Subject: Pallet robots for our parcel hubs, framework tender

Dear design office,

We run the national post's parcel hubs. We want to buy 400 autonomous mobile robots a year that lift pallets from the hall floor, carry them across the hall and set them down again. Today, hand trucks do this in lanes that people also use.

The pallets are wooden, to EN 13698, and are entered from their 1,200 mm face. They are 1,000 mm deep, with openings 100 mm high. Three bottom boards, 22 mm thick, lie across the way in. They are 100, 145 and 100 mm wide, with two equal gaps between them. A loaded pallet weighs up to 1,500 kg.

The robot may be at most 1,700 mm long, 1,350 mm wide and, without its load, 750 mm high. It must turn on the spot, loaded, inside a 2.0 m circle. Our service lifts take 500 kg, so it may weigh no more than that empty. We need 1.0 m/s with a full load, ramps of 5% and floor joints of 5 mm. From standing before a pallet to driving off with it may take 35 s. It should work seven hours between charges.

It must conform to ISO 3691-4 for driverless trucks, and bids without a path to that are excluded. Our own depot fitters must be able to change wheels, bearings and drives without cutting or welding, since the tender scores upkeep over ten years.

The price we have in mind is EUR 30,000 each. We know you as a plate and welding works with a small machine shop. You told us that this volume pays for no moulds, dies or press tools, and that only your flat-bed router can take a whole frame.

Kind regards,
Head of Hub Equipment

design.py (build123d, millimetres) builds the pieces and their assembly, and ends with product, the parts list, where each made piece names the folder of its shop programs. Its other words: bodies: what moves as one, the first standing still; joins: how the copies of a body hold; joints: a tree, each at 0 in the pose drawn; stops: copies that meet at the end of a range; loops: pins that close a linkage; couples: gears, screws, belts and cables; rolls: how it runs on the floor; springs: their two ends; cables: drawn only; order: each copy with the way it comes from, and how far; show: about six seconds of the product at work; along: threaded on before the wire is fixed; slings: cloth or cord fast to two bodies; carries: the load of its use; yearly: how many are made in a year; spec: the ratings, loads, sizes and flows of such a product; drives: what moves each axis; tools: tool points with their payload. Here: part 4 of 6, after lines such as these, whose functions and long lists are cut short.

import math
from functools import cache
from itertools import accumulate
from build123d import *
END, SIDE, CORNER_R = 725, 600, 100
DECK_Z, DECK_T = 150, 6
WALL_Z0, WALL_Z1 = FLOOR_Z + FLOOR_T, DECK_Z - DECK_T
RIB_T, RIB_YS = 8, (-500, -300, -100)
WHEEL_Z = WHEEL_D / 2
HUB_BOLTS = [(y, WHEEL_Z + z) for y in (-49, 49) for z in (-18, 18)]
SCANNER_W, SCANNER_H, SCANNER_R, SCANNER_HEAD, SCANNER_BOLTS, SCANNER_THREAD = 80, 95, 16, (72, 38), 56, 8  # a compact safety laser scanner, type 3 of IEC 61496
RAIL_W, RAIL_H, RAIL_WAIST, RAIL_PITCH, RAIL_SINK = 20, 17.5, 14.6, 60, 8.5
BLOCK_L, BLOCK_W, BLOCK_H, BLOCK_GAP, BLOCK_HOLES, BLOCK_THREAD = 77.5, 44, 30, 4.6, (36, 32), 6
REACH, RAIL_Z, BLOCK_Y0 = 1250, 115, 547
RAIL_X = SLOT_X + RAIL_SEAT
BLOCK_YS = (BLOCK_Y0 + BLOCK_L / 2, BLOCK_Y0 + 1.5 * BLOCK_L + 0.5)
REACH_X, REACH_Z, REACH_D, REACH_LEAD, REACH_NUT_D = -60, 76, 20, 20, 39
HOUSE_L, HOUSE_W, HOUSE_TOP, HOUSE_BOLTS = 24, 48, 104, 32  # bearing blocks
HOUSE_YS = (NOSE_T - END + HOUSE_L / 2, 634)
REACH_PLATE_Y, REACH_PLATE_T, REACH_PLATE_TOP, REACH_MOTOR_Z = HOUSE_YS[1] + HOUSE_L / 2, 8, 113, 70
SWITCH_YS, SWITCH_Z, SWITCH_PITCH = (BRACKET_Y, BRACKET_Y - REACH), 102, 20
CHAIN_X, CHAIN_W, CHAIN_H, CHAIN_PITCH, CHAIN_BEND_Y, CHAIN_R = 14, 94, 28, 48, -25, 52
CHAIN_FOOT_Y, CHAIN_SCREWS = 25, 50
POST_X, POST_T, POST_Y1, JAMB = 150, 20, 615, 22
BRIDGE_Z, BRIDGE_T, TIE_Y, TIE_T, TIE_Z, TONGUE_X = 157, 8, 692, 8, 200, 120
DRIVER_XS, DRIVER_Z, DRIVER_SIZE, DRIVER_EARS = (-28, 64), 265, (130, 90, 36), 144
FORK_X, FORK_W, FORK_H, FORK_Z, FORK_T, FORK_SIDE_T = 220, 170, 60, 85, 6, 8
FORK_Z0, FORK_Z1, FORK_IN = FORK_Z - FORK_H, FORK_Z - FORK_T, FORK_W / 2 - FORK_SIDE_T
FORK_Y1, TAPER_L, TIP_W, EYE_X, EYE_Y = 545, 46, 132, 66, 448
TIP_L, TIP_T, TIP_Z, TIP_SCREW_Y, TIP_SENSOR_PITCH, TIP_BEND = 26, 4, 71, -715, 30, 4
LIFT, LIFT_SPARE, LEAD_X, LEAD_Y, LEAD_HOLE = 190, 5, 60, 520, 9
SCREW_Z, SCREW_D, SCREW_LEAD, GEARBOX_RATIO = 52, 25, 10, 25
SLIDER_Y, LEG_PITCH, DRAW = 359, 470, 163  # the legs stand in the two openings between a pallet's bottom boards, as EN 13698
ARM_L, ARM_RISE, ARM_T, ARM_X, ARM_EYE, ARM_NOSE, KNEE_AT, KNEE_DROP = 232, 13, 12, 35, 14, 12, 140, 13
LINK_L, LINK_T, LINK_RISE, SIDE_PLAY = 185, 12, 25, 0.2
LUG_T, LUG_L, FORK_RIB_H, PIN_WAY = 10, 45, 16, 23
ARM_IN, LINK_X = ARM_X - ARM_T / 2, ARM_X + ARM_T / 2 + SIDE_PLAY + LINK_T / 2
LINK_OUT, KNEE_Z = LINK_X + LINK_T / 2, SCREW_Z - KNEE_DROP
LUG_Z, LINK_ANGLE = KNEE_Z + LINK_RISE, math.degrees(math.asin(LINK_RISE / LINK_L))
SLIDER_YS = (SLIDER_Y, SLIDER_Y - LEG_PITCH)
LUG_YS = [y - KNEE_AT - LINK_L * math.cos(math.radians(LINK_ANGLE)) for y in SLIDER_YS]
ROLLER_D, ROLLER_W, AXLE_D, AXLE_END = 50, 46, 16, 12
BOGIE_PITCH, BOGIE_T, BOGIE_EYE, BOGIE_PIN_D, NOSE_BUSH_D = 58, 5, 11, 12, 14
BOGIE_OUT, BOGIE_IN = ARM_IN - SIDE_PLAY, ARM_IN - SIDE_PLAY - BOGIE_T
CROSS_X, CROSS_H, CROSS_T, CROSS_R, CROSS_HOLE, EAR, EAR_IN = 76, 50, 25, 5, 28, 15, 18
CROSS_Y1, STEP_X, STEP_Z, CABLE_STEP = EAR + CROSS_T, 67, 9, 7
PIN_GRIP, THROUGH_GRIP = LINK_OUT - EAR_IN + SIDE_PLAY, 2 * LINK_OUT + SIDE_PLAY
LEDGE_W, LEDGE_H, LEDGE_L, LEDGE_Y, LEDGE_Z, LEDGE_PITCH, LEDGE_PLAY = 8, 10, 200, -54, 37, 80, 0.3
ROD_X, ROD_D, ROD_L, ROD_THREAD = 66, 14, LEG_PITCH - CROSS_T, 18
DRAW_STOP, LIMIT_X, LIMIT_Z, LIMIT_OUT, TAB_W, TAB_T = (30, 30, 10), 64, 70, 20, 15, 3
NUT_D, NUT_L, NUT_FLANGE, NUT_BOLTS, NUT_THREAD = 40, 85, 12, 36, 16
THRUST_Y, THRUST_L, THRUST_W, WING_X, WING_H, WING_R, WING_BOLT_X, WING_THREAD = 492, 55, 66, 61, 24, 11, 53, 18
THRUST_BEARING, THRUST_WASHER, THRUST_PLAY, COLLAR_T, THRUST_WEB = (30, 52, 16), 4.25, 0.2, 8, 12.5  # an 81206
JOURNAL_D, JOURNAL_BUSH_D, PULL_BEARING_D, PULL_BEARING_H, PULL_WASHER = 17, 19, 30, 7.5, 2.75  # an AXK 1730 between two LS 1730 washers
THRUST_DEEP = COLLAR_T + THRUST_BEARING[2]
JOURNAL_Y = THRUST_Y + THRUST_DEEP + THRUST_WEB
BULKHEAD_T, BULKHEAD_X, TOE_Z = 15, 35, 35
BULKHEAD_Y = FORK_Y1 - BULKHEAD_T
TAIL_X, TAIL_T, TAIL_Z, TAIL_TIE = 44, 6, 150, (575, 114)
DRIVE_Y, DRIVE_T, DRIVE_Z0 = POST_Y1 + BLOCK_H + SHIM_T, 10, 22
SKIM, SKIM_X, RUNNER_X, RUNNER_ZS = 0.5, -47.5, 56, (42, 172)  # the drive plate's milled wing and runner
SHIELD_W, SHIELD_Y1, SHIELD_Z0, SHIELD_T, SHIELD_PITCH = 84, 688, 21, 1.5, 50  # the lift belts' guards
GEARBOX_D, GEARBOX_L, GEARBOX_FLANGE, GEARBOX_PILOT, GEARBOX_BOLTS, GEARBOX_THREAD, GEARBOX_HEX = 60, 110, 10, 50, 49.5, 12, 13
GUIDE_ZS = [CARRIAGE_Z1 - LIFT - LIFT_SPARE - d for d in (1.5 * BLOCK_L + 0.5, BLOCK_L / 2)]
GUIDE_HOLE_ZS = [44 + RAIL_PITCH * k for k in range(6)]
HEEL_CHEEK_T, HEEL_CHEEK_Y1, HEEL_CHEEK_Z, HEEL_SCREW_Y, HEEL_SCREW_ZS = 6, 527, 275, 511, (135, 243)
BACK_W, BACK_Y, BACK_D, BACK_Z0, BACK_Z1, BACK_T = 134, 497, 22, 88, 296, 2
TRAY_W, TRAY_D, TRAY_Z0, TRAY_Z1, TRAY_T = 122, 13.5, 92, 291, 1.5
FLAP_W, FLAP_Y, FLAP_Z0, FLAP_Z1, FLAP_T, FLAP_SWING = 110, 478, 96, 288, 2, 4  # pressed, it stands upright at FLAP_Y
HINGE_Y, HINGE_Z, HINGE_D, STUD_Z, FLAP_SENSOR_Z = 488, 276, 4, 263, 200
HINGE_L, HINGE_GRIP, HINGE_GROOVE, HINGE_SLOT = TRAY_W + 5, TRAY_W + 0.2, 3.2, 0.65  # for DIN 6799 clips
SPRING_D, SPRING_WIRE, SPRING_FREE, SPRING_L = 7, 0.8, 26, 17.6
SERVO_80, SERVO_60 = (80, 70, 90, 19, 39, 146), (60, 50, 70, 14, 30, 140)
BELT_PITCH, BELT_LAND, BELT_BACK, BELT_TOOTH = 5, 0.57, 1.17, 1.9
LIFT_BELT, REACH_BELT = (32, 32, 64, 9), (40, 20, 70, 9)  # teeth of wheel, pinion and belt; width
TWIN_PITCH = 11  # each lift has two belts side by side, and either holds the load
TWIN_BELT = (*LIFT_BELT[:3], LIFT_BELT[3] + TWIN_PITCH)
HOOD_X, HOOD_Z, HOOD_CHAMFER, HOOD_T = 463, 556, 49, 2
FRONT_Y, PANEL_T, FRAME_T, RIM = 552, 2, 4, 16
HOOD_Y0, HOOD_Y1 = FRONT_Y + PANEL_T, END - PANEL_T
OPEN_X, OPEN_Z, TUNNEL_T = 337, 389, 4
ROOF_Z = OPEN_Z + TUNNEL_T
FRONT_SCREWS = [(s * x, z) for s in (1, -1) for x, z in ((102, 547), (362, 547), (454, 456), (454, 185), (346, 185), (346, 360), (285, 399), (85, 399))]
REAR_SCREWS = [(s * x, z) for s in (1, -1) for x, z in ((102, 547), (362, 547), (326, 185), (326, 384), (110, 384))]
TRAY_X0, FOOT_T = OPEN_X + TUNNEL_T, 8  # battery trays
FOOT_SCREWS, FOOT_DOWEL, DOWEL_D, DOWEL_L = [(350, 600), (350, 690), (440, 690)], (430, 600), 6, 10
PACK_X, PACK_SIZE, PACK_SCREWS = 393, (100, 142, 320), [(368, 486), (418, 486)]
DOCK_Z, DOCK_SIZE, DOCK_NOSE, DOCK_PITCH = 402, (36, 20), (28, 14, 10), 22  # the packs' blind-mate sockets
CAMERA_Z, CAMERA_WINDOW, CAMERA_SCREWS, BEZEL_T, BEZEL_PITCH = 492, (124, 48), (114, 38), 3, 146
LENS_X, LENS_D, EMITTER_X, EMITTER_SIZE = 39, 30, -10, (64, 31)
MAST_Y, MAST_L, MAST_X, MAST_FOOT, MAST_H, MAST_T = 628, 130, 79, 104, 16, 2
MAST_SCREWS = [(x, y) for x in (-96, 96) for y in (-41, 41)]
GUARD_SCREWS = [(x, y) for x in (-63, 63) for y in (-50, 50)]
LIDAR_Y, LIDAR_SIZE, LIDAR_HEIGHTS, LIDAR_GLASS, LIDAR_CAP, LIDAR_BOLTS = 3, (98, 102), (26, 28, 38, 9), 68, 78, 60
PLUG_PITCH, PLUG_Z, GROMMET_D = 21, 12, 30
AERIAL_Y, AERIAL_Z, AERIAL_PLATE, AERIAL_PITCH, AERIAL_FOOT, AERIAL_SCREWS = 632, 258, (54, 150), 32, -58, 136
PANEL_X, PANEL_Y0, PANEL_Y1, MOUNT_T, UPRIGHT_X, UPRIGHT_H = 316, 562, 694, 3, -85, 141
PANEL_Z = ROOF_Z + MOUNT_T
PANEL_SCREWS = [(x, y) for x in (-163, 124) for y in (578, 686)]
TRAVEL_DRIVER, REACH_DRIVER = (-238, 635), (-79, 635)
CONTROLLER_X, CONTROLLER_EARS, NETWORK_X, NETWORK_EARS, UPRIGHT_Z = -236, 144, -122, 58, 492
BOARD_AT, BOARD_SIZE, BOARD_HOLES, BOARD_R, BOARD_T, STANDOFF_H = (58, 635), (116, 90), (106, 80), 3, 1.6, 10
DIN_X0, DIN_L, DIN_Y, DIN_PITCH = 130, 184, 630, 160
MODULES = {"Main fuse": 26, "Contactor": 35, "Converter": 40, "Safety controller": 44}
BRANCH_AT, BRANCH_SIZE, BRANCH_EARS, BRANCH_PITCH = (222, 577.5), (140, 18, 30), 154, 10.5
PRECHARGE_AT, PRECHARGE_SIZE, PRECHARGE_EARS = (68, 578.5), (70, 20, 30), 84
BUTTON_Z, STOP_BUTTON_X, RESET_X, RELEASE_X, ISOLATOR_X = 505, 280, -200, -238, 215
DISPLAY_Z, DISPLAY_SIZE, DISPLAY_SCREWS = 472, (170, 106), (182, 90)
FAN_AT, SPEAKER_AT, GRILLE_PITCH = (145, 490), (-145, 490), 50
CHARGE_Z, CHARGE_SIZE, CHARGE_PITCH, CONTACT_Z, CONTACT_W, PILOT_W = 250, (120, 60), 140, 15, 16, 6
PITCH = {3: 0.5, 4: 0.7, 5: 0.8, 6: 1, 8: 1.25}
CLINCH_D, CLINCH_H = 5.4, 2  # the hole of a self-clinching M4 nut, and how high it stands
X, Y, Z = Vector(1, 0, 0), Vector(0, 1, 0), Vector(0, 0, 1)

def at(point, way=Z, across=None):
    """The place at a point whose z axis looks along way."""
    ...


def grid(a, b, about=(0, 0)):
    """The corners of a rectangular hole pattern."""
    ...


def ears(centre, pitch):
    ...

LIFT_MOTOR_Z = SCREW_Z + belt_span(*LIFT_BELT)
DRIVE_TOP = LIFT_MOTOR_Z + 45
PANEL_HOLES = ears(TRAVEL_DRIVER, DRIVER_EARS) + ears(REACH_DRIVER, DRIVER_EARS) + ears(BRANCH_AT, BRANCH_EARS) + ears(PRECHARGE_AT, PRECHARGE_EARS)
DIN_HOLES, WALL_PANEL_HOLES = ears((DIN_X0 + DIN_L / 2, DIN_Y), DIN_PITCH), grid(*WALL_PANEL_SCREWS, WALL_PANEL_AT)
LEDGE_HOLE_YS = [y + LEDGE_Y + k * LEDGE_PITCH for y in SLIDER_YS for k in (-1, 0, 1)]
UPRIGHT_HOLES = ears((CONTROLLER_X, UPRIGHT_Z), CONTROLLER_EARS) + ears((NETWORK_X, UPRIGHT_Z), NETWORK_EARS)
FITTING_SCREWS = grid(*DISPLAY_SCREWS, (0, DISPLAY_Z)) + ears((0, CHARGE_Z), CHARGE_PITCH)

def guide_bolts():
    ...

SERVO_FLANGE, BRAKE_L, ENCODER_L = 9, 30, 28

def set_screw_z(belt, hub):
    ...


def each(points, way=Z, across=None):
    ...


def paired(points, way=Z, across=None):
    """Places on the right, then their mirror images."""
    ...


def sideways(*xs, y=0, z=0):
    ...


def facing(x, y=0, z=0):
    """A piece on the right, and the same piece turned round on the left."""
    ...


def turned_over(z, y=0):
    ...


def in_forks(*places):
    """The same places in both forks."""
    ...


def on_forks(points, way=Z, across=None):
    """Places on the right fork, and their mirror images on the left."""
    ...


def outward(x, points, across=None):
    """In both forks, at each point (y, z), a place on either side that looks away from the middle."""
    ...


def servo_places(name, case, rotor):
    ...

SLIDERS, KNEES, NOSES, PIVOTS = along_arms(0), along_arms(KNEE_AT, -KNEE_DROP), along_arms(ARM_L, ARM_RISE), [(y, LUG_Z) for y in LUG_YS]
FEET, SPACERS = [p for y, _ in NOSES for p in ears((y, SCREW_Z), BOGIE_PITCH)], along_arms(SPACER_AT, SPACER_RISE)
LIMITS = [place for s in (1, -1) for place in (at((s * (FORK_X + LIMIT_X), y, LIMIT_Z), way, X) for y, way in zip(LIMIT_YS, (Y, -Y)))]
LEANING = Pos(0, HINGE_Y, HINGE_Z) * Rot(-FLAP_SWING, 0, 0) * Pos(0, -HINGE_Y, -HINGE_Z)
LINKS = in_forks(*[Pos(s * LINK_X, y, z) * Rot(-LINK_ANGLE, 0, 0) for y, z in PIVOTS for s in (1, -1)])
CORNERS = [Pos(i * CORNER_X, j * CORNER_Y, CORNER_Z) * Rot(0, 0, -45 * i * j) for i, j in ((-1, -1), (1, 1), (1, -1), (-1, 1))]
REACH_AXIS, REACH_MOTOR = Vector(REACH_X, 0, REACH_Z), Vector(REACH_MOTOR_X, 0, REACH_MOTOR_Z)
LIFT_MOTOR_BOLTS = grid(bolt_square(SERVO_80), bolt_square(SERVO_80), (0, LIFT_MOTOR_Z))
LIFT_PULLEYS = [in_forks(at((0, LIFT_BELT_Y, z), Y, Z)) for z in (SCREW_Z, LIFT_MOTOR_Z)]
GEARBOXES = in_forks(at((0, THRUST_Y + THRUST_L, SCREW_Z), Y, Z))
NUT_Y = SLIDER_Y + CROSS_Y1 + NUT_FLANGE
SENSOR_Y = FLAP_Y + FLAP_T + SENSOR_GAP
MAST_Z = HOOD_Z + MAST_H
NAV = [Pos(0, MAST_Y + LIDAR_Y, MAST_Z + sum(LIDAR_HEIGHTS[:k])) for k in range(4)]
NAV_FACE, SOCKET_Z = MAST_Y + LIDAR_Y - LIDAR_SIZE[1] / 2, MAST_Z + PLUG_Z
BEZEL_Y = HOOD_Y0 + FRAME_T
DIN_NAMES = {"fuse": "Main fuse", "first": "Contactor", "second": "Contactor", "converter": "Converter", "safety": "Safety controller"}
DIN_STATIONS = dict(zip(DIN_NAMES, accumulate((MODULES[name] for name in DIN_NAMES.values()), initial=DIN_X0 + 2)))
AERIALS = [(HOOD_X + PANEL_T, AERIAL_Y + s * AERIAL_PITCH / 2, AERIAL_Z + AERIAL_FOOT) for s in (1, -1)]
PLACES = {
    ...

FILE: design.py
    "Lift rail screw": paired([(POST_X, POST_Y1 + RAIL_H - RAIL_SINK, z) for z in GUIDE_HOLE_ZS], Y),
    "Lift driver": [at((x, TIE_Y, DRIVER_Z), -Y, up) for x, up in zip(DRIVER_XS[::-1], (Z, -Z))],
    "Lift driver screw": each([(x, TIE_Y - 4, DRIVER_Z + s * DRIVER_EARS / 2) for x in DRIVER_XS for s in (1, -1)], -Y),
    # forks
    "Fork top": in_forks(Pos(0, 0, FORK_Z - FORK_T / 2)),
    "Fork side": in_forks(*sideways(FORK_IN + FORK_SIDE_T / 2)),
    "Bulkhead": in_forks(*facing(0, BULKHEAD_Y + BULKHEAD_T / 2)),
    "Link lug": in_forks(*[p for y, z in PIVOTS for p in sideways(ARM_X, y=y, z=z)]),
    "Fork rib": in_forks(*[Pos(0, y - LUG_L - LUG_T / 2, FORK_Z1) for y in LUG_YS]),
    "Draw stop": in_forks(*[Pos(0, y + EAR - DRAW - DRAW_STOP[1] / 2, FORK_Z1 - DRAW_STOP[2] / 2) for y in SLIDER_YS]),
    "Ledge": in_forks(*[p for y in SLIDER_YS for p in sideways(FORK_IN - LEDGE_W / 2, y=y + LEDGE_Y, z=LEDGE_Z)]),
    "Ledge screw": outward(FORK_W / 2, [(y, LEDGE_Z) for y in LEDGE_HOLE_YS]),
    "Switch tab": [Pos((p * Pos(0, 0, LIMIT_OUT)).position) for p in LIMITS],
    "Lift switch": LIMITS,
    "Lift switch nut": [p * at((0, 0, LIMIT_OUT + s * TAB_T / 2), s * Z, Y) for p in LIMITS for s in (1, -1)],
    "Thrust block": in_forks(Pos(0, THRUST_Y, SCREW_Z)),
    "Thrust block screw": in_forks(*each([(s * WING_BOLT_X, FORK_Y1, SCREW_Z) for s in (1, -1)], Y)),
    "Tail plate": in_forks(*sideways(TAIL_X)),
    "Drive plate": facing(FORK_X, DRIVE_Y + DRIVE_T / 2),
    "Heel cheek": in_forks(*sideways((BACK_W + HEEL_CHEEK_T) / 2)),
    "Lift block": paired([(POST_X, POST_Y1, z) for z in GUIDE_ZS], Y, Z),
    "Lift shim": paired([(POST_X, POST_Y1 + BLOCK_H, z) for z in GUIDE_ZS], Y, Z),
    "Belt guard": in_forks(Pos()),
    "Belt guard screw": on_forks([(x, y, DRIVE_TOP + SHIELD_T) for x, y in ears((0, DRIVE_Y + DRIVE_T / 2), SHIELD_PITCH)]),
    "Lift block screw": on_forks([(x, DRIVE_Y + DRIVE_T - SKIM, z) for x, z in guide_bolts()], Y),
    "Scissor link": LINKS,
    "Link bush": [p * at((-LINK_T / 2, y, 0), X) for p in LINKS for y in (0, LINK_L)],
    "Scissor arm": in_forks(*[p for y, z in SLIDERS for p in sideways(ARM_X, y=y, z=z)]),
    "Arm bush": outward(ARM_IN, SLIDERS),
    "Nose bush": outward(ARM_IN, NOSES),
    "Arm spacer": in_forks(*each([(0, y, z) for y, z in SPACERS], X)),
    "Spacer screw": outward(ARM_IN + ARM_T, SPACERS),
    "Bogie plate": in_forks(*[p for y, z in NOSES for p in sideways(BOGIE_IN + BOGIE_T / 2, y=y, z=z)]),
    "Bogie pin": in_forks(*each([(0, y, z) for y, z in NOSES], X)),
    "Slider pin": [p * Rot(180, 0, 0) for p in outward(LINK_OUT + SIDE_PLAY / 2, SLIDERS)],
    "Slider clip": [p * Rot(180, 0, 0) for p in outward(EAR_IN - SIDE_PLAY / 2, SLIDERS, Z)],
    **{f"{name} pin": in_forks(*each([(-THROUGH_GRIP / 2, y, z) for y, z in points], X)) for name, points in (("Knee", KNEES), ("Pivot", PIVOTS))},
    **{f"{name} clip": in_forks(*each([(THROUGH_GRIP / 2, y, z) for y, z in points], X, Z)) for name, points in (("Knee", KNEES), ("Pivot", PIVOTS))},
    **dict.fromkeys(("Roller", "Roller axle"), in_forks(*each([(0, y, z) for y, z in FEET], X))),
    "Crosshead": in_forks(*[Pos(0, y, z) for y, z in SLIDERS]),
    "Draw rod": in_forks(*each([(s * ROD_X, SLIDER_Y + EAR - ROD_L / 2, SCREW_Z) for s in (1, -1)], Y)),
    "Rod screw": in_forks(*[at((s * ROD_X, y + d, SCREW_Z), way) for y, d, way in zip(SLIDER_YS, (CROSS_Y1, EAR), (Y, -Y)) for s in (1, -1)]),
    "Lift screw": in_forks(at((0, THRUST_Y, SCREW_Z), Y, Z)),
    "Lift nut": in_forks(at((0, NUT_Y, SCREW_Z), Y, X)),
    "Lift nut screw": in_forks(*each([(x, NUT_Y, z) for x, z in grid(NUT_BOLTS, NUT_BOLTS, (0, SCREW_Z))], Y)),
    "Thrust collar": in_forks(at((0, THRUST_Y, SCREW_Z), Y)),
    "Thrust bearing rollers": in_forks(at((0, THRUST_Y + COLLAR_T, SCREW_Z), Y)),
    "Thrust bearing seat": in_forks(at((0, THRUST_Y + THRUST_DEEP - THRUST_WASHER, SCREW_Z), Y)),
    "Journal bush": in_forks(at((0, THRUST_Y + THRUST_DEEP, SCREW_Z), Y)),
    "Pull bearing seat": in_forks(at((0, JOURNAL_Y, SCREW_Z), Y)),
    "Pull bearing needles": in_forks(at((0, JOURNAL_Y + PULL_WASHER, SCREW_Z), Y)),
    "Lift lock nut": in_forks(at((0, JOURNAL_Y + PULL_BEARING_H, SCREW_Z), Y)),
    **dict.fromkeys(("Gearbox case", "Gearbox input", "Gearbox output"), GEARBOXES),
    "Gearbox screw": [p * Pos(x, y, GEARBOX_FLANGE) for p in GEARBOXES for x, y in grid(GEARBOX_BOLTS, GEARBOX_BOLTS)],
    **servo_places("Lift", on_forks([(0, DRIVE_Y, LIFT_MOTOR_Z)], Y, X), in_forks(at((0, DRIVE_Y, LIFT_MOTOR_Z), Y, Z))),
    "Lift motor screw": on_forks([(x, DRIVE_Y - SERVO_FLANGE, z) for x, z in LIFT_MOTOR_BOLTS], -Y),
    "Lift motor nut": on_forks([(x, DRIVE_Y + DRIVE_T, z) for x, z in LIFT_MOTOR_BOLTS], Y),
    "Lift pulley": LIFT_PULLEYS[0],
    "Lift belt": [p * Pos(0, 0, s * TWIN_PITCH / 2) for p in LIFT_PULLEYS[0] for s in (1, -1)],
    "Lift pinion": LIFT_PULLEYS[1],
    "Pulley set screw": [p * at((0, 7 + 6, 0), Y) for p in LIFT_PULLEYS[0]],
    "Pinion set screw": [p * at((0, SERVO_80[3] / 2 + 6, 0), Y) for p in LIFT_PULLEYS[1]],
    **dict.fromkeys(("Heel back", "Heel tray"), in_forks(Pos())),
    "Flap": in_forks(LEANING),
    "Heel screw": outward(BACK_W / 2 + HEEL_CHEEK_T, [(HEEL_SCREW_Y, z) for z in HEEL_SCREW_ZS]),
    "Heel nut": in_forks(*[at((s * (BACK_W / 2 - BACK_T), HEEL_SCREW_Y, z), -s * X) for z in HEEL_SCREW_ZS for s in (1, -1)]),
    "Flap pin": in_forks(at((0, HINGE_Y, HINGE_Z), X)),
    "Flap spacer": outward(FLAP_W / 2 + 0.2, [(HINGE_Y, HINGE_Z)]),
    "Flap clip": outward(HINGE_GRIP / 2, [(HINGE_Y, HINGE_Z)], Z),
    "Flap stud": in_forks(LEANING * at((0, FLAP_Y, STUD_Z), Y)),
    "Flap spring": in_forks(at((0, BACK_Y - SPRING_L, STUD_Z), Y)),
    "Flap sensor": in_forks(at((0, SENSOR_Y, FLAP_SENSOR_Z), Y)),
    "Flap sensor nut": in_forks(at((0, BACK_Y + BACK_T, FLAP_SENSOR_Z), Y), at((0, BACK_Y - TRAY_T, FLAP_SENSOR_Z), -Y)),
    "Tip plate": in_forks(Pos(0, 0, TIP_Z)),
    "Tip screw": on_forks([(s * (FORK_IN + FORK_SIDE_T / 2), TIP_SCREW_Y, TIP_Z + TIP_T) for s in (1, -1)]),
    "Tip sensor": in_forks(Pos(0, TIP_L / 2 - END, TIP_Z)),
    "Fork grommet": in_forks(*sideways(LEAD_X, y=LEAD_Y, z=FORK_Z)),
    "Tip lens": in_forks(Pos(0, -END - 1, TIP_Z - 6)),
    "Tip sensor screw": on_forks([(s * TIP_SENSOR_PITCH / 2, TIP_L / 2 - END, TIP_Z - 12) for s in (1, -1)], -Z),
    # housing
    "Hood": [Pos()],
    "Hood nut": each([(x, MAST_Y + y, HOOD_Z - HOOD_T) for x, y in MAST_SCREWS], -Z) + each([(HOOD_X - HOOD_T, AERIAL_Y, AERIAL_Z + s * AERIAL_SCREWS / 2) for s in (1, -1)], -X),
    "Front frame": [Pos(0, HOOD_Y0, 0)],
    "Rear frame": [Pos(0, HOOD_Y1, 0)],
    "Tunnel wall": sideways(OPEN_X + TUNNEL_T / 2),
    "Tunnel roof": [Pos(0, 0, OPEN_Z + TUNNEL_T / 2)],
    "Battery tray": turned_over(DECK_Z + FOOT_T / 2),
    "Tray screw": paired([(x, y, WALL_Z1) for x, y in FOOT_SCREWS], -Z),
    "Front panel": [Pos(0, FRONT_Y, 0)],
    "Front screw": each([(x, FRONT_Y, z) for x, z in FRONT_SCREWS], -Y),
    "Rear panel": [Pos(0, HOOD_Y1, 0)],
    "Rear screw": each([(x, END, z) for x, z in REAR_SCREWS], Y),
    "Battery": sideways(PACK_X, y=HOOD_Y1, z=DECK_Z + FOOT_T),
    "Battery screw": paired([(x, END, z) for x, z in PACK_SCREWS], Y),
    "Battery socket": paired([(PACK_X, BEZEL_Y, DOCK_Z)], Y, X),
    "Socket screw": paired([(x, HOOD_Y0, z) for x, z in ears((PACK_X, DOCK_Z), DOCK_PITCH)], -Y),
    "Camera bezel": [Pos(0, BEZEL_Y, CAMERA_Z)],
    "Bezel screw": paired([(BEZEL_PITCH / 2, HOOD_Y0, CAMERA_Z)], -Y),
    "Camera": [at((0, BEZEL_Y + BEZEL_T, CAMERA_Z), -Y, X)],
    "Camera glass": [at((EMITTER_X, BEZEL_Y + BEZEL_T, CAMERA_Z), -Y, X)],
    "Camera screw": each([(x, BEZEL_Y, z) for x, z in grid(*CAMERA_SCREWS, (0, CAMERA_Z))], -Y),
    "Grommet": [Pos(0, MAST_Y, HOOD_Z)],
    "Lidar base": [Pos(0, MAST_Y, HOOD_Z)],
    "Lidar base screw": each([(x, MAST_Y + y, HOOD_Z + MAST_T) for x, y in MAST_SCREWS]),
    "Lidar guard": [Pos(0, MAST_Y, MAST_Z)],
    "Guard nut": each([(x, MAST_Y + y, MAST_Z + MAST_T) for x, y in GUARD_SCREWS]),
    "Guard screw": each([(x, MAST_Y + y, MAST_Z - MAST_T) for x, y in GUARD_SCREWS], -Z),
    **{name: [p] for name, p in zip(("Lidar foot", "Lidar body", "Lidar window", "Lidar cap"), NAV)},
    "Lidar screw": [NAV[0] * at((x, y, -MAST_T), -Z) for x, y in grid(LIDAR_BOLTS, LIDAR_BOLTS)],
    "Lidar socket": each([(k * PLUG_PITCH, NAV_FACE, SOCKET_Z) for k in (-1, 0, 1)], -Y, X),
    **{name: [at((k * PLUG_PITCH, NAV_FACE - 7, SOCKET_Z), -Y, -X)] for k, name in enumerate(("Elbow plug", "Socket cap", "Straight plug"), -1)},
    "Aerial plate": [Pos(HOOD_X, AERIAL_Y, AERIAL_Z)],
    "Aerial plate screw": each([(HOOD_X + PANEL_T, AERIAL_Y, AERIAL_Z + s * AERIAL_SCREWS / 2) for s in (1, -1)], X),
    "Aerial": each(AERIALS, X, Z),
    "Aerial nut": each([(HOOD_X, y, z) for _, y, z in AERIALS], -X),
    # electrics
    "Electrical panel": [Pos(0, 0, ROOF_Z)],
    "Panel nut": each([(x, y, PANEL_Z) for x, y in PANEL_SCREWS]) + each([(x, y, ROOF_Z) for x, y in PANEL_HOLES + DIN_HOLES], -Z)
                 + each([(x, PANEL_Y0, z) for x, z in UPRIGHT_HOLES], -Y),
    "Panel screw": each([(x, y, OPEN_Z) for x, y in PANEL_SCREWS], -Z),
    "Travel driver": [Pos(*TRAVEL_DRIVER, PANEL_Z)],
    "Reach driver": [Pos(*REACH_DRIVER, PANEL_Z)],
    "Fuse block": [Pos(*BRANCH_AT, PANEL_Z)],
    "Precharge module": [Pos(*PRECHARGE_AT, PANEL_Z)],
    "Navigation controller": [at((CONTROLLER_X, PANEL_Y0 + MOUNT_T, UPRIGHT_Z), Y, X)],
    "Network switch": [at((NETWORK_X, PANEL_Y0 + MOUNT_T, UPRIGHT_Z), Y, X)],
    "Module screw": each([(x, y, PANEL_Z + 4) for x, y in PANEL_HOLES]),
    "DIN rail screw": each([(x, y, PANEL_Z + 1) for x, y in DIN_HOLES]),
    "Upright screw": each([(x, PANEL_Y0 + MOUNT_T + 4, z) for x, z in UPRIGHT_HOLES], Y),
    "Standoff": each([(x, y, ROOF_Z) for x, y in grid(*BOARD_HOLES, BOARD_AT)]),
    "IO board": [Pos(*BOARD_AT, ROOF_Z + STANDOFF_H)],
    "Board screw": each([(x, y, ROOF_Z + STANDOFF_H + BOARD_T) for x, y in grid(*BOARD_HOLES, BOARD_AT)]),
    "DIN rail": [Pos(DIN_X0 + DIN_L / 2, DIN_Y, PANEL_Z)],
    **{name: [Pos(x, DIN_Y, PANEL_Z) for key, x in DIN_STATIONS.items() if DIN_NAMES[key] == name] for name in MODULES},
    "Stop button": paired([(STOP_BUTTON_X, END, BUTTON_Z)], Y, X),
    "Reset button": [at((RESET_X, END, BUTTON_Z), Y, X)],
    "Release key": [at((RELEASE_X, END, BUTTON_Z), Y, X)],
    "Button nut": each([(x, HOOD_Y1, BUTTON_Z) for x in (STOP_BUTTON_X, -STOP_BUTTON_X, RESET_X, RELEASE_X)], -Y, X),
    **dict.fromkeys(("Isolator knob", "Isolator"), [at((ISOLATOR_X, END, BUTTON_Z), Y, X)]),
    "Display": [at((0, END, DISPLAY_Z), Y, X)],
    "Charging plate": [at((0, END, CHARGE_Z), Y, X)],
    "Charging contact": each([(0, END + 2, CHARGE_Z + s * CONTACT_Z) for s in (1, -1)], Y, X),
    "Pilot contact": [at((0, END + 2, CHARGE_Z), Y, X)],
    "Fitting screw": each([(x, END + 3, z) for x, z in FITTING_SCREWS], Y),
    "Fitting nut": each([(x, HOOD_Y1, z) for x, z in FITTING_SCREWS], -Y),
    "Fan": [at((FAN_AT[0], HOOD_Y1, FAN_AT[1]), -Y, X)],
    "Speaker": [at((SPEAKER_AT[0], HOOD_Y1, SPEAKER_AT[1]), -Y, X)],
    "Grille screw": each([(x, END, z) for c in (FAN_AT, SPEAKER_AT) for x, z in grid(GRILLE_PITCH, GRILLE_PITCH, c)], Y),
}


def placed(name, piece):
    return [place * piece for place in PLACES[name]]


# ======== The product: what each piece is, what moves as one, and how it goes together
def copies(*names):
    return [f"{name}-{k + 1}" for name in names for k in range(len(PLACES[name]))]


def share(k, n, *names):
    """The k-th of n equal shares of each piece's copies: of two, the right and the left; of four, heel and tip of each fork."""
    return [c for name in names for c in copies(name)[k * len(PLACES[name]) // n:(k + 1) * len(PLACES[name]) // n]]


def half(k, *names):
    return share(k, 2, *names)


def one(k, name):
    return half(k, name)[0]


def join(how, first, *others):
    """The copies of the more numerous piece are shared out evenly among those of the other. A right and a left piece count as one."""
    a, *rest = [copies(*name) if isinstance(name, tuple) else copies(name) for name in (first, *others)]
    return [[a[k * len(a) // max(len(a), len(b))], b[k * len(b) // max(len(a), len(b))], how] for b in rest for k in range(max(len(a), len(b)))]


def put(what, way=None, travel=40):
    return {"put": what, "from": list(way), "travel": travel} if way else {"put": what}


def put_each(what, way, travel=40):
    return [put([copy], way, travel) for copy in what]


def put_by(what, *moves):
    return {"put": what, "path": [list(move) for move in moves]}


def fit(what, travel=35, axis=Z):
    """Each copy goes in along an axis of its own."""
    steps = {}
    for copy in what:
        name, k = copy.rsplit("-", 1)
        place = PLACES[name][int(k) - 1]
        steps.setdefault(tuple(round(v, 4) + 0 for v in (place * Pos(axis)).position - place.position), []).append(copy)
    return [put(group, way, travel) for way, group in steps.items()]


def belt_on(what):
    return {"put": what, "in_place": "wound"}  # an endless belt is slipped on with its motor slid back


def group(name, *steps):
    return {"group": name, "steps": list(steps)}


def thread(d, start, end, male=False, pitch=None):
    return {"male": male, "d": d, "pitch": pitch or PITCH[d], "from": list(start), "to": list(end)}


def tapped(d, points, z0, z1):
    return [thread(d, (x, y, z0), (x, y, z1)) for x, y in points]


def made(material, finish, *names, **more):
    return {name: {"folder": name.lower().replace(" ", "_"), "material": material, "finish": finish, **more} for name in names}


def standard(size, *names, finish="zinc steel"):
    return {name: {"bought": size, "finish": finish} for name in names}


def unit(sold_as, finish, material="steel", threads=None, **grams):
    """A bought unit; its parts are named with their masses."""
    return {name.replace("_", " "): {"bought": sold_as, "finish": finish, "material": material, "grams": g, **({"threads": threads} if threads else {})} for name, g in grams.items()}


def servo(name, watts, grams):
    sold_as = f"{name.lower()} servo motor 48 V {watts} W 3000 rpm with 24 V brake and multi-turn absolute encoder"
    return {f"{name} {part}": {"bought": sold_as, "finish": finish, "material": "steel", "grams": round(grams * k)}
            for part, finish, k in (("motor", "black paint", 0.5), ("brake", "black paint", 0.2), ("encoder", "black plastic", 0.06), ("rotor", "steel", 0.24))}


def pulley(name, belt, pinion, bore, hub, grams):
    z, outer = set_screw_z(belt, hub), hub / 2 or belt[pinion] * BELT_PITCH / math.tau - 3
    return unit(f"timing pulley HTD 5M-{belt[3]}, {belt[pinion]} teeth, bore {bore} with keyway", "aluminium", "aluminium", [thread(4, (0, bore / 2, z), (0, outer, z))],
        **{name: grams})


S235, S355, STAINLESS, SHEET = "mild steel S235", "structural steel S355", "stainless steel 304", "steel DC01"
DARK, LIGHT, BLACK, BLACKENED, SHEATH = "#5a5b5d paint", "#8d9096 paint", "#111113 paint", "blackened steel", "#58595b plastic"
RAIL_UNIT, HUB_UNIT, CASTOR_UNIT = "profile rail size 20 with blocks", "geared drive wheel 130 x 64, planetary gearbox 18:1, 600 kg", "twin-wheel swivel castor 75, 500 kg"
REACH_UNIT, LIFT_UNIT = "ball screw 20 x 20 with nut, ends machined", "ball screw 25 x 10 with nut, end machined"
GEARBOX_UNIT, CHARGE_UNIT = "planetary gearbox 60, 25:1, 60 N m, 96 peak, hollow hexagon output", "charging contact plate 60 V 40 A with pilot contact"
LIDAR_UNIT, CAMERA_UNIT, TIP_UNIT = "360 degree navigation lidar 24 V 10 W", "3D camera 24 V 6 W", "fork tip distance sensor 24 V"
BLOCK_THREADS = tapped(5, grid(*BLOCK_HOLES), BLOCK_H, BLOCK_H - BLOCK_THREAD)
SKIRTS = ("Skirt", "Left skirt")
PANEL_NUT = [thread(22, (0, 0, -PANEL_T), (0, 0, -14), pitch=1)]
PANEL_NECK = [thread(22, (0, 0, 0), (0, 0, -13), True, 1)]

# Screws go in with medium thread locker, unless a serrated nut holds them; laser-cut edges are deburred before coating.
PIECES = {
    **made(S235, DARK, "Deck", *SKIRTS, "Light backing", "Leg rib", "Castor shelf", "Pivot pad", "Lidar pad"),
    **made(S355, DARK, "Centre cover", "Cover strip", "Cover bar", "Cover rib"),
    **made(S235, BLACK, "Leg floor", "Rail wall", "Rub strip", "Centre floor", "Cover wall", "Cover seat"),
    **made(S355, BLACK, "Rear beam"),
    **made(S355, "zinc steel", "Rail stop"),
    **made(S235, "zinc steel", "Chain bracket", "Nut keeper", "Scanner plate"),
    **made("PA12", "black plastic", "Cable elbow"),
    **made(S235, "#3c3d3f paint", "Nose plate", "Slot wall"),
    **made(S355, BLACK, "Rocker arm", "Rocker stay", "Rocker tie", "Castor plate", "Pivot block", "Carriage cheek", "Carriage post", "Top beam", "Bridge"),
    **made(S235, BLACK, "Carriage jamb", "Block pad", "Rear tie", "Box frame", "Box wall", "Tunnel wall", "Tunnel roof", "Reach plate", "Tip plate"),
    **made(SHEET, BLACK, "Hatch", "Wall panel", "Side cover", "Belt guard", "Reach guard", "Camera bezel", "Aerial plate", "Box cover", "Box boss"),
    **made(S355, DARK, "Fork top", "Fork side", "Bulkhead", "Link lug", "Fork rib", "Draw stop", "Switch tab", "Heel cheek"),
    **made("brass C360", "brass", "Ledge"),
    **made("ductile iron", BLACKENED, "Fork gib"),
    **made(S355, BLACK, "Tail plate", "Drive plate"),
    **made(S355, "zinc steel", "Scissor arm", "Scissor link", "Bogie plate"),
    **made(SHEET, LIGHT, "Hood", "Front panel", "Rear panel", "Lidar base", "Lidar guard"),
    **made(S235, LIGHT, "Front frame", "Rear frame", "Battery tray"),
    **made("galvanised steel DX51D", "zinc steel", "Electrical panel"),
    **made(STAINLESS, "stainless steel", "Heel back", "Heel tray", "Flap", "Flap pin", "Blade shim", "Lift shim"),
    **made(STAINLESS, "stainless steel", "Reach shim", folder="block_shim"),
    **made("aluminium 6061-T6", "aluminium", "Bearing block", "Nut carrier", "Thrust block"),
    **made("alloy steel 42CrMo4", BLACKENED, "Crosshead", "Thrust collar", "Bogie pin"),
    **made("case-hardening steel 16MnCr5", "steel", "Roller axle"),
    **made("steel C45", BLACKENED, "Arm spacer", "Draw rod", "Rocker shaft"),
    **made("alloy steel 42CrMo4", BLACKENED, "Slider pin", folder="link_pin"),
    **made("alloy steel 42CrMo4", BLACKENED, "Knee pin", "Pivot pin", folder="through_pin"),
    **made(STAINLESS, "stainless steel", "Flap spring"),
    **made("FR4", "green plastic", "IO board"),
    **standard("ISO4762 M3x6", "Board screw"),
    **standard("ISO4762 M3x8", "Camera screw", finish=BLACKENED),
    **standard("ISO4762 M3x16", "Tip sensor screw"),
    **standard("ISO4762 M3x20", "Switch screw", finish=BLACKENED),
    **standard("ISO4762 M4x12", "Elbow screw"),
    **standard("ISO4762 M5x8", "Chain head screw"),
    **standard("ISO4762 M5x10", "Lidar screw"),
    **standard("ISO4762 M5x10", "Reach block screw", finish=BLACKENED),
    **standard("ISO4762 M5x12", "Stop screw", "Bracket screw", "Scanner screw"),
    **standard("ISO4762 M5x16", "Rail screw", "Lift block screw", "Reach plate screw", "Chain foot screw", finish=BLACKENED),
    **standard("ISO4762 M5x18", "Lift rail screw", finish=BLACKENED),
    **standard("ISO4762 M5x20", "Gearbox screw", finish=BLACKENED),
    **standard("ISO4762 M5x25", "Reach motor screw", finish=BLACKENED),
    **standard("ISO4762 M5x50", "Reach nut screw", finish=BLACKENED),
    **standard("ISO4762 M6x12", "Tray screw"),
    **standard("ISO4762 M6x20", "Travel motor screw", "Blade screw", finish=BLACKENED),
    **standard("ISO4762 M6x22", "Gib screw", finish=BLACKENED),
    **standard("ISO4762 M6x25", "Lift nut screw", "Lift motor screw", finish=BLACKENED),
    **standard("ISO4762 M6x30", "Thrust block screw", finish=BLACKENED),
    **standard("ISO4762 M6x40", "Rod screw", finish=BLACKENED),
    **standard("ISO4762 M8x16", "Castor screw"),
    **standard("ISO4762 M8x20", "Hub screw", finish=BLACKENED),
    **standard("ISO4762 M8x25", "Pivot screw", finish=BLACKENED),
    **standard("ISO7380 M4x6", "DIN rail screw", "Guard screw", "Lidar base screw", "Aerial plate screw"),
    **standard("ISO7380 M4x8", "Belt guard screw", "Reach guard screw", "Box screw", "Side cover screw", "Front screw", "Rear screw", "Battery screw", "Fitting screw"),
    **standard("ISO7380 M4x10", "Lift driver screw", "Hatch screw", "Wall panel screw", "Tip screw", "Heel screw", "Grille screw", "Module screw", "Upright screw", "Panel screw"),
    **standard("ISO10642 M3x8", "Bezel screw"),
    **standard("ISO10642 M4x12", "Socket screw"),
    **standard("ISO10642 M4x16", "Ledge screw", finish=BLACKENED),
    **standard("ISO10642 M5x12", "Edge screw", "Scanner plate screw"),
    **standard("ISO10642 M5x20", "Cover screw", finish=BLACKENED),
    **standard("ISO10642 M6x20", "Bearing block screw"),
    **standard("ISO10642 M6x25", "Spacer screw"),
    **standard("ISO10642 M6x25", "Top beam screw", finish=BLACKENED),
    **standard("ISO4026 M4x6", "Reach set screw", "Pulley set screw", "Pinion set screw", finish=BLACKENED),
    **standard("ISO7089 M6", "Blade washer", "Gib washer"),
    **standard("ISO2338 6x10", "Housing dowel", finish="steel"),
    **standard("ISO2338 6x20", "Gib pin", finish="steel"),
    **standard("CLINCH M4", "Hood nut", "Guard nut", "Panel nut", "Fitting nut"),
    **unit("self-clinching nut M4 for stainless sheet, hardened A286", "stainless steel", threads=tapped(4, [(0, 0)], -0.9, CLINCH_H), Heel_nut=0.65),
    **unit("serrated flange nut M5, class 8, zinc plated, DIN 6923", "zinc steel", threads=tapped(5, [(0, 0)], 0, 5), Reach_motor_nut=2.1),
    **unit("serrated flange nut M6, class 8, zinc plated, DIN 6923", "zinc steel", threads=tapped(6, [(0, 0)], 0, 6), Lift_motor_nut=3.8),
    **standard("ISO4035 M8x1", "Flap sensor nut", "Lift switch nut"),
    **standard("ISO4035 M6x0.75", "Aerial nut"),
    **standard("DIN6799 12", "Slider clip", "Knee clip", "Pivot clip", finish=BLACKENED),
    **standard("DIN6799 3.2", "Flap clip"),
    **unit("self-clinching stud M4 x 10 for stainless sheet, hardened A286", "stainless steel", Flap_stud=1),
    **standard("STANDOFF M3x10", "Standoff"),
    **standard("BEARING 6002", "Reach bearing outer", "Reach bearing inner", finish="steel"),
    **unit("wrapped bush 18 x 20 x 12, PTFE lined", "bronze", Arm_bush=5.5, Link_bush=5.5),
    **unit("wrapped bush 17 x 19 x 12, PTFE lined", "bronze", Journal_bush=5.2),
    **unit("wrapped bush 12 x 14 x 12, PTFE lined", "bronze", Nose_bush=3.7),
    **unit("flanged bush 20 x 23 x 21.5, PTFE lined", "bronze", Pivot_bush=21),
    **unit("nylon spacer 4.2 x 8 x 4", "black plastic", "PA6", Flap_spacer=0.2),
    **unit("steel spacer 5.3 x 8 x 35", "zinc steel", Nut_sleeve=7.7),
    **unit("load roller 50 x 46, polyurethane 75 Shore D on a steel core, with sealed needle bearings, 400 kg", "#a8551c plastic", Roller=345),
    **unit("thrust roller bearing 81206", "steel", Thrust_bearing_seat=43, Thrust_bearing_rollers=80),
    **unit("thrust needle bearing AXK 1730 with two washers LS 1730, greased", "steel", Pull_bearing_seat=10, Pull_bearing_needles=15),
    **unit("bearing lock nut M17 x 1, self-locking", BLACKENED, threads=[thread(17, (0, 0, 0), (0, 0, 10), pitch=1)], Lift_lock_nut=28),
    **unit("bearing lock nut M15 x 1, self-locking", BLACKENED, threads=[thread(15, (0, 0, 0), (0, 0, 8), pitch=1)], Reach_lock_nut=18),
    **unit("rubber buffer 20 x 10 with M6 stud", "black rubber", "rubber", [thread(6, (0, 0, 0), (0, 0, -12), True)], Buffer=12),
    **unit(RAIL_UNIT, "steel", Reach_rail=3120, Lift_rail=770),
    **unit(RAIL_UNIT, "steel", threads=BLOCK_THREADS, Reach_block=300, Lift_block=300),
    **servo("Travel", 1000, 3700),
    **servo("Lift", 750, 3400),
    **servo("Reach", 400, 1900),
    **unit(HUB_UNIT, "steel", threads=tapped(8, [(y, z - WHEEL_Z) for y, z in HUB_BOLTS], 0, 8), Hub_carrier=2200),
    **unit(HUB_UNIT, "steel", Hub_sun=380, Wheel_hub=2100),
    **unit(HUB_UNIT, "#a8551c plastic", "polyurethane", Tyre=260),
    **unit(CASTOR_UNIT, "zinc steel", Castor_top=680, Castor_fork=900),
    **unit(CASTOR_UNIT, "#a8551c plastic", "polyurethane", Castor_wheels=820),

    **unit(REACH_UNIT, "steel", threads=[thread(15, (0, 0, HOUSE_L), (0, 0, 33), True, 1)], Reach_screw=3300),
    **unit(REACH_UNIT, "steel", Reach_nut=380),
    **unit(LIFT_UNIT, "steel", threads=[thread(17, (0, 0, THRUST_L - 11), (0, 0, THRUST_L), True, 1)], Lift_screw=1100),
    **unit(LIFT_UNIT, "steel", Lift_nut=620),
    **unit(GEARBOX_UNIT, "steel", Gearbox_case=1150, Gearbox_input=160, Gearbox_output=620),
    **pulley("Reach_pulley", REACH_BELT, False, 12, 30, 120),
    **pulley("Reach_pinion", REACH_BELT, True, 14, 26, 32),
    **pulley("Lift_pulley", TWIN_BELT, False, 14, 0, 115),
    **pulley("Lift_pinion", TWIN_BELT, True, 19, 0, 105),
    **{name: {"bought": f"timing belt HTD {BELT_PITCH * belt[2]}-5M-{belt[3]}", "finish": "black rubber", "material": "rubber", "grams": 16, "flexible": True}
       for name, belt in (("Reach belt", REACH_BELT), ("Lift belt", LIFT_BELT))},
    "Cable chain": {"bought": "plastic cable chain 20 x 80, pitch 48, with steel end brackets and strain-relief combs", "finish": "#3a3b3d plastic", "material": "PA6",
                    "grams": 640, "flexible": True, "threads": tapped(5, ears((0, CHAIN_FOOT_Y - CHAIN_BEND_Y), CHAIN_SCREWS), -CHAIN_R, 8 - CHAIN_R)},
    **unit(LIDAR_UNIT, "#2f8f8a paint", "aluminium", tapped(5, grid(LIDAR_BOLTS, LIDAR_BOLTS), 0, 10), Lidar_foot=380),
    **unit(LIDAR_UNIT, "black plastic", "ABS", Lidar_body=260),
    **unit(LIDAR_UNIT, "#5c0d10 plastic", "PC", Lidar_window=90),
    **unit(LIDAR_UNIT, "#2a2a2c plastic", "ABS", Lidar_cap=40),
    **unit(LIDAR_UNIT, "nickel", "brass", [thread(12, (0, 0, 4), (0, 0, 14), True, 1)], Lidar_socket=10),
    **unit("M12 plug, angled, 8 poles", "black plastic", "PA6", [thread(12, (0, 0, 0), (0, 0, 7), pitch=1)], Elbow_plug=18),
    **unit("M12 plug, straight, 4 poles", "black plastic", "PA6", [thread(12, (0, 0, 0), (0, 0, 7), pitch=1)], Straight_plug=16),
    **unit("M12 sealing cap", "black plastic", "PA6", [thread(12, (0, 0, 0), (0, 0, 7), pitch=1)], Socket_cap=2),
    **unit(CAMERA_UNIT, "#1b1c22 paint", "aluminium", tapped(3, grid(*CAMERA_SCREWS), 0, -7), Camera=340),
    **unit(CAMERA_UNIT, "#101c6e plastic", "glass", Camera_glass=6),
    **unit(TIP_UNIT, "#202124 plastic", "ABS", Tip_sensor=30),
    **unit(TIP_UNIT, "#1d2766 plastic", "PC", Tip_lens=1),
    **unit("safety laser scanner 80 x 80 x 95, 270 degrees, type 3, PL d, 24 V 6 W", "black paint", "aluminium",
           tapped(5, grid(SCANNER_BOLTS, SCANNER_BOLTS), 0, -SCANNER_THREAD), Safety_scanner=800),
    **unit("inductive sensor M8 24 V, range 3 mm on all metals", "nickel", "brass", [thread(8, (0, 0, 0), (0, 0, 34), True, 1)], Flap_sensor=20, Lift_switch=20),
    **unit("inductive proximity switch 24 V, range 8 mm", "black plastic", "PBT",
           [thread(3, (0, s * SWITCH_PITCH / 2, 0), (-10, s * SWITCH_PITCH / 2, 0)) for s in (1, -1)], Reach_switch=20),
    **unit("LED status strip 24 V 8 W", "#4f5f9c plastic", "silicone", Light_strip=60),
    **unit("safety edge 8k2 on its carrier, 184 long, 30 deep, overtravel 16", "black rubber", "rubber EPDM", Leg_safety_edge=180),
    **unit("safety edge 8k2 on its carrier, 234 long, 30 deep, overtravel 16", "black rubber", "rubber EPDM", Nose_safety_edge=230),
    **unit("safety edge 8k2 on its carrier, 1100 long, 30 deep, overtravel 16", "black rubber", "rubber EPDM", Flank_safety_edge=1100),
    **unit("safety edge 8k2 on its carrier, 648 long, 45 deep, overtravel 25", "black rubber", "rubber EPDM", Rear_safety_edge=900),
    **unit("LiFePO4 battery 48 V 20 Ah with fuse, protection board, shunt, thermistor, CAN and switched charge port", "#26272a paint", "steel", Battery=9500),
    **unit("floating blind-mate battery socket 48 V 75 A, with charge, CAN and enable contacts", "black plastic", "PBT",
           tapped(4, ears((0, 0), DOCK_PITCH), 0, 10), Battery_socket=45),
    **unit("rubber edge strip for 6 mm plate", "black rubber", "rubber", Duct_liner=3),
    **unit("servo driver 48 V 60 A peak, 24 V logic and brake output, release input, CANopen, safe stop 1", "black anodised", "aluminium", Lift_driver=550, Reach_driver=550),
    **unit("twin servo driver 48 V 2 x 60 A peak, 24 V logic and brake outputs, release input, CANopen, safe stop 1 and safe speed", "black anodised", "aluminium",
           Travel_driver=950),
    **unit("navigation controller 24 V 25 W with gyro, Wi-Fi, battery CAN and digital inputs", "aluminium", "aluminium", Navigation_controller=700),
    **unit("Ethernet switch 24 V 3 W", "aluminium", "aluminium", Network_switch=200),
    **unit("DIN rail EN 60715 35 x 7.5", "zinc steel", DIN_rail=60),
    **unit("fuse holder with fuse D02 63 A 250 V DC", "white plastic", "PA6", Main_fuse=140),
    **unit("fuse block 58 V DC 100 A with return bar, fuses 10 A, 16 A and 2 x 25 A", "black plastic", "PA6", Fuse_block=190),
    **unit("DC contactor 48 V 63 A, coil 24 V", "grey plastic", "PA6", Contactor=400),
    **unit("precharge module 48 V with resistor 22 ohm, fuse 3 A and force-guided relay, coil 24 V", "aluminium", "aluminium", Precharge_module=80),
    **unit("DC converter 48 V to 24 V 10 A, with four fused outputs", "aluminium", "aluminium", Converter=600),
    **unit("safety controller 24 V", "yellow plastic", "PA6", Safety_controller=300),
    **unit("emergency stop button 22 mm, 24 V 3 A, two break contacts", "red plastic", "PA6", PANEL_NECK, Stop_button=55),
    **unit("push button 22 mm, 24 V 3 A", "blue plastic", "PA6", PANEL_NECK, Reset_button=35),
    **unit("key switch 22 mm, three positions, one with spring return, 24 V 3 A", "black plastic", "PA6", PANEL_NECK, Release_key=60),
    **unit("panel nut M22 x 1", "nickel", "brass", [thread(22, (0, 0, 0), (0, 0, 4), pitch=1)], Button_nut=7),
    "Grommet": {"bought": "split nylon snap-in grommet for a 30 mm hole, 2 mm panel", "material": "PA6", "finish": "black plastic", "grams": 2, "flexible": True},
    "Fork grommet": {"bought": "split nylon snap-in grommet for a 9 mm hole, 6 mm panel", "material": "PA6", "finish": "black plastic", "grams": 0.4, "flexible": True},
    **unit("isolator knob 22 mm", "red plastic", "PA6", PANEL_NECK, Isolator_knob=45),
    **unit("battery isolator switch 48 V 100 A, with ring nut", "black plastic", "PA6", PANEL_NUT, Isolator=160),
    **unit("touch display 7 inch 24 V 6 W", "black plastic", "ABS", Display=500),
    **unit(CHARGE_UNIT, "black plastic", "PA6", Charging_plate=150),
    **unit(CHARGE_UNIT, "copper", "copper", Charging_contact=30, Pilot_contact=10),
    **unit("fan 60 x 25, 24 V 2 W", "black plastic", "PBT", tapped(4, grid(GRILLE_PITCH, GRILLE_PITCH), 0, 10), Fan=60),
    **unit("warning speaker 24 V 5 W", "black plastic", "ABS", tapped(4, grid(GRILLE_PITCH, GRILLE_PITCH), 0, 10), Speaker=110),
    **unit("Wi-Fi aerial with bulkhead socket", "black plastic", "ABS", [thread(6, (0, 0, 0), (0, 0, -7), True, 0.75)], Aerial=15),
}

JOINS = [
    *join("weld", "Leg floor", "Rail wall", SKIRTS, "Rear beam"),
    *join("weld", "Rail wall", SKIRTS, "Leg rib", "Rub strip", "Castor shelf", "Pivot pad", "Deck", "Rear beam"),
    *join("weld", SKIRTS, "Leg rib", "Light backing", "Castor shelf", "Pivot pad", "Deck", "Rear beam"),
    *join("weld", "Deck", "Pivot pad", "Leg rib", "Rear beam"),
    *[[f"Castor shelf-{k + 1}", f"Leg rib-{n + 1}", "weld"] for n, place in enumerate(PLACES["Leg rib"]) for k in [n // len(RIB_YS)] if place.position.Y == RIB_YS[0]],
    *[[f"Lidar pad-{k + 1}", f"Deck-{1 + (place.position.X < 0)}", "weld"] for k, place in enumerate(CORNERS)],
    *join("weld", "Centre floor", "Rear beam", "Slot wall", "Cover wall", "Nose plate"),
    *join("weld", "Rear beam", "Slot wall", "Cover wall", "Cover seat"),
    *join("weld", "Nose plate", "Slot wall", "Cover wall"),
    *join("weld", "Centre cover", "Cover strip", "Cover bar", "Cover rib"),
    *join("weld", "Cover strip", "Cover bar"),
    *join("press", "Deck", "Housing dowel"),
    *join("glue", "Light strip", SKIRTS, "Light backing"),
    *join("weld", "Rocker tie", "Rocker arm", "Rocker stay"),
    *join("weld", "Castor plate", "Rocker arm", "Rocker stay"),
    *join("press", "Rocker shaft", "Rocker arm", "Rocker stay"),
    *join("press", "Pivot block", "Pivot bush"),
    *[[f"Reach bearing outer-{k + 1}", f"Bearing block-{1 + (k > 0)}", "press"] for k in range(3)],
    *join("press", "Reach screw", "Reach bearing inner"),
    *join("weld", "Carriage cheek", "Carriage jamb", "Block pad", "Rear tie"),
    *join("press", "Gib pin", "Carriage cheek", "Fork gib"),
    *join("weld", "Bridge", "Carriage post", "Rear tie", "Box frame", "Box wall"),
    *join("weld", "Box wall", "Box frame", "Rear tie"),
    ["Box frame-1", "Carriage post-1", "weld"],
    *join("weld", "Box cover", "Box boss"),
    *join("weld", "Fork top", "Fork side", "Bulkhead", "Link lug", "Fork rib", "Draw stop", "Switch tab", "Tail plate", "Heel cheek"),
    *join("weld", "Bulkhead", "Fork side", "Tail plate"),
    *[[rib, side, "weld"] for k in (0, 1) for rib in half(k, "Fork rib") for side in half(k, "Fork side")],
    *join("weld", "Fork rib", "Link lug"),
    *join("weld", "Drive plate", "Tail plate"),
    *join("press", "Scissor link", "Link bush"),
    *join("press", "Scissor arm", "Arm bush", "Nose bush"),
    *join("press", "Bogie pin", "Bogie plate"),
    *join("press", "Thrust block", "Journal bush"),
    *join("weld", "Heel back", "Heel tray"),
    *join("weld", "Front frame", "Hood", "Tunnel wall", "Tunnel roof", "Battery tray"),
    *join("weld", "Rear frame", "Hood", "Tunnel wall", "Tunnel roof", "Battery tray"),
    *join("weld", "Tunnel wall", "Tunnel roof", "Battery tray"),
    *join("weld", "Hood", "Battery tray"),
    # self-clinching parts: the sheet flows into their ribbed shanks and under the stud's flush head, which are drawn plain
    *join("press", "Flap", "Flap stud"),
    *join("press", "Heel back", "Heel nut"),
    *join("press", "Hood", "Hood nut"),
    *join("press", "Lidar guard", "Guard nut"),
    *join("press", "Rear panel", "Fitting nut"),
    *join("press", "Electrical panel", "Standoff", "Panel nut"),
    *join("press", "Charging plate", "Charging contact", "Pilot contact"),  # moulded in by the plate's maker
    *join("snap", "DIN rail", *MODULES),
    *join("snap", "Hood", "Grommet"),
    *join("snap", "Fork top", "Fork grommet"),
]

SIDES = ("right", "left")
BODIES = {
    "frame": copies("Deck"),
    "reach screw": copies("Reach screw", "Reach bearing inner", "Reach lock nut", "Reach pulley") + half(0, "Reach set screw"),
    "reach rotor": copies("Reach rotor", "Reach pinion") + half(1, "Reach set screw"),
    "carriage": copies("Carriage cheek", "Carriage post", "Carriage jamb", "Bridge", "Rear tie", "Box frame", "Box wall", "Top beam", "Top beam screw", "Box cover", "Box boss",
                       "Box screw", "Side cover", "Side cover screw", "Block pad", "Reach block", "Reach shim", "Reach block screw", "Lift rail", "Lift rail screw", "Lift driver",
                       "Lift driver screw", "Reach nut", "Reach nut screw", "Nut sleeve", "Nut keeper", "Nut carrier", "Blade shim", "Blade washer", "Blade screw",
                       "Chain bracket", "Bracket screw", "Cable elbow", "Elbow screw", "Chain head screw", "Fork gib", "Gib washer", "Gib screw", "Gib pin"),
}
JOINTS, LOOPS, COUPLES, STOPS, SPRINGS, DRIVES, ROLLING = [], [], [], [], [], [], []


def hinge(name, on, point, axis, what=None, **more):
    if what:
        BODIES[name] = what
    JOINTS.append({"name": name, "type": "hinge", "on": on, "moves": name, "at": list(point), "axis": list(axis), **more})


def slide(name, on, moves, point, axis, travel, **more):
    JOINTS.append({"name": name, "type": "slide", "on": on, "moves": moves, "at": list(point), "axis": list(axis), "range": [0, travel], **more})


def stop(joint, value, first, second):
    STOPS.append({"joint": joint, "at": value, "between": [first, second]})


def geared(follower, driver, ratio, first, second):
    COUPLES.append({"follows": follower, "drive": driver, "ratio": ratio, "between": [first, second], "unit": True})


def belted(follower, driver, first, second, belt):
    COUPLES.append({"follows": follower, "drive": driver, "between": [first, second], "belt": belt})


def swung(lift):
    """How far the arms have swung down when the rollers stand on the floor and the fork is so high."""
    return math.atan2(ARM_RISE, ARM_L) + math.asin((SCREW_Z - ROLLER_D / 2 - ARM_RISE + lift) / math.hypot(ARM_L, ARM_RISE))


def drawn(lift):
    """How far the crossheads have then gone."""
    a = swung(lift)
    ahead, below = KNEE_AT * math.cos(a) - KNEE_DROP * math.sin(a), KNEE_AT * math.sin(a) + KNEE_DROP * math.cos(a)
    return round(SLIDER_Y - LUG_YS[0] - ahead - math.sqrt(LINK_L**2 - (LUG_Z - SCREW_Z + below) ** 2), 2)


def legs(draw, lift, swing, seconds):
    moves = {"draw": draw, "lift": lift, "heel bogie": -swing, "tip bogie": -swing}
    return {"move": {f"{side} {joint}": to for side in SIDES for joint, to in moves.items()}, "seconds": seconds, "steady": True}


def lifted(lift, seconds):
    return legs(drawn(lift), round(1.02 * lift + 0.3, 1), round(math.degrees(swung(lift)), 1), seconds)


# Reach: 1.27 N m (3.8 peak) through a 2:1 belt and a 20 lead gives 680 N and 500 mm/s; the controller allows 250, and 100 while the fork tips are clear of the pallet.
# The flag passes each switch at 3, and trips it some 20 before the stop.
# Rails and blocks lie between shoulders. A person on a fork's tip puts 13 kN on a block, of the 27.8 that it stands, and 52 MPa on its shoulder.
slide("reach", "frame", "carriage", (RAIL_X, BLOCK_YS[0], RAIL_Z), -Y, REACH)
hinge("reach screw", "frame", REACH_AXIS + Y * HOUSE_YS[1], Y)
hinge("reach rotor", "frame", REACH_MOTOR + Y * REACH_PLATE_Y, Y)
geared("reach screw", "reach", 360 / REACH_LEAD, "Reach screw-1", "Reach nut-1")
belted("reach rotor", "reach screw", "Reach pinion-1", "Reach pulley-1", "Reach belt-1")
stop("reach", 0, "Carriage cheek-1", "Buffer-1")
stop("reach", REACH, "Reach block-1", "Rail stop-1")
DRIVES.append({"joint": "reach", "by": ["Reach motor-1", "Reach rotor-1"], "rated": 680, "peak": 2000, "speed": 250, "brake": True})
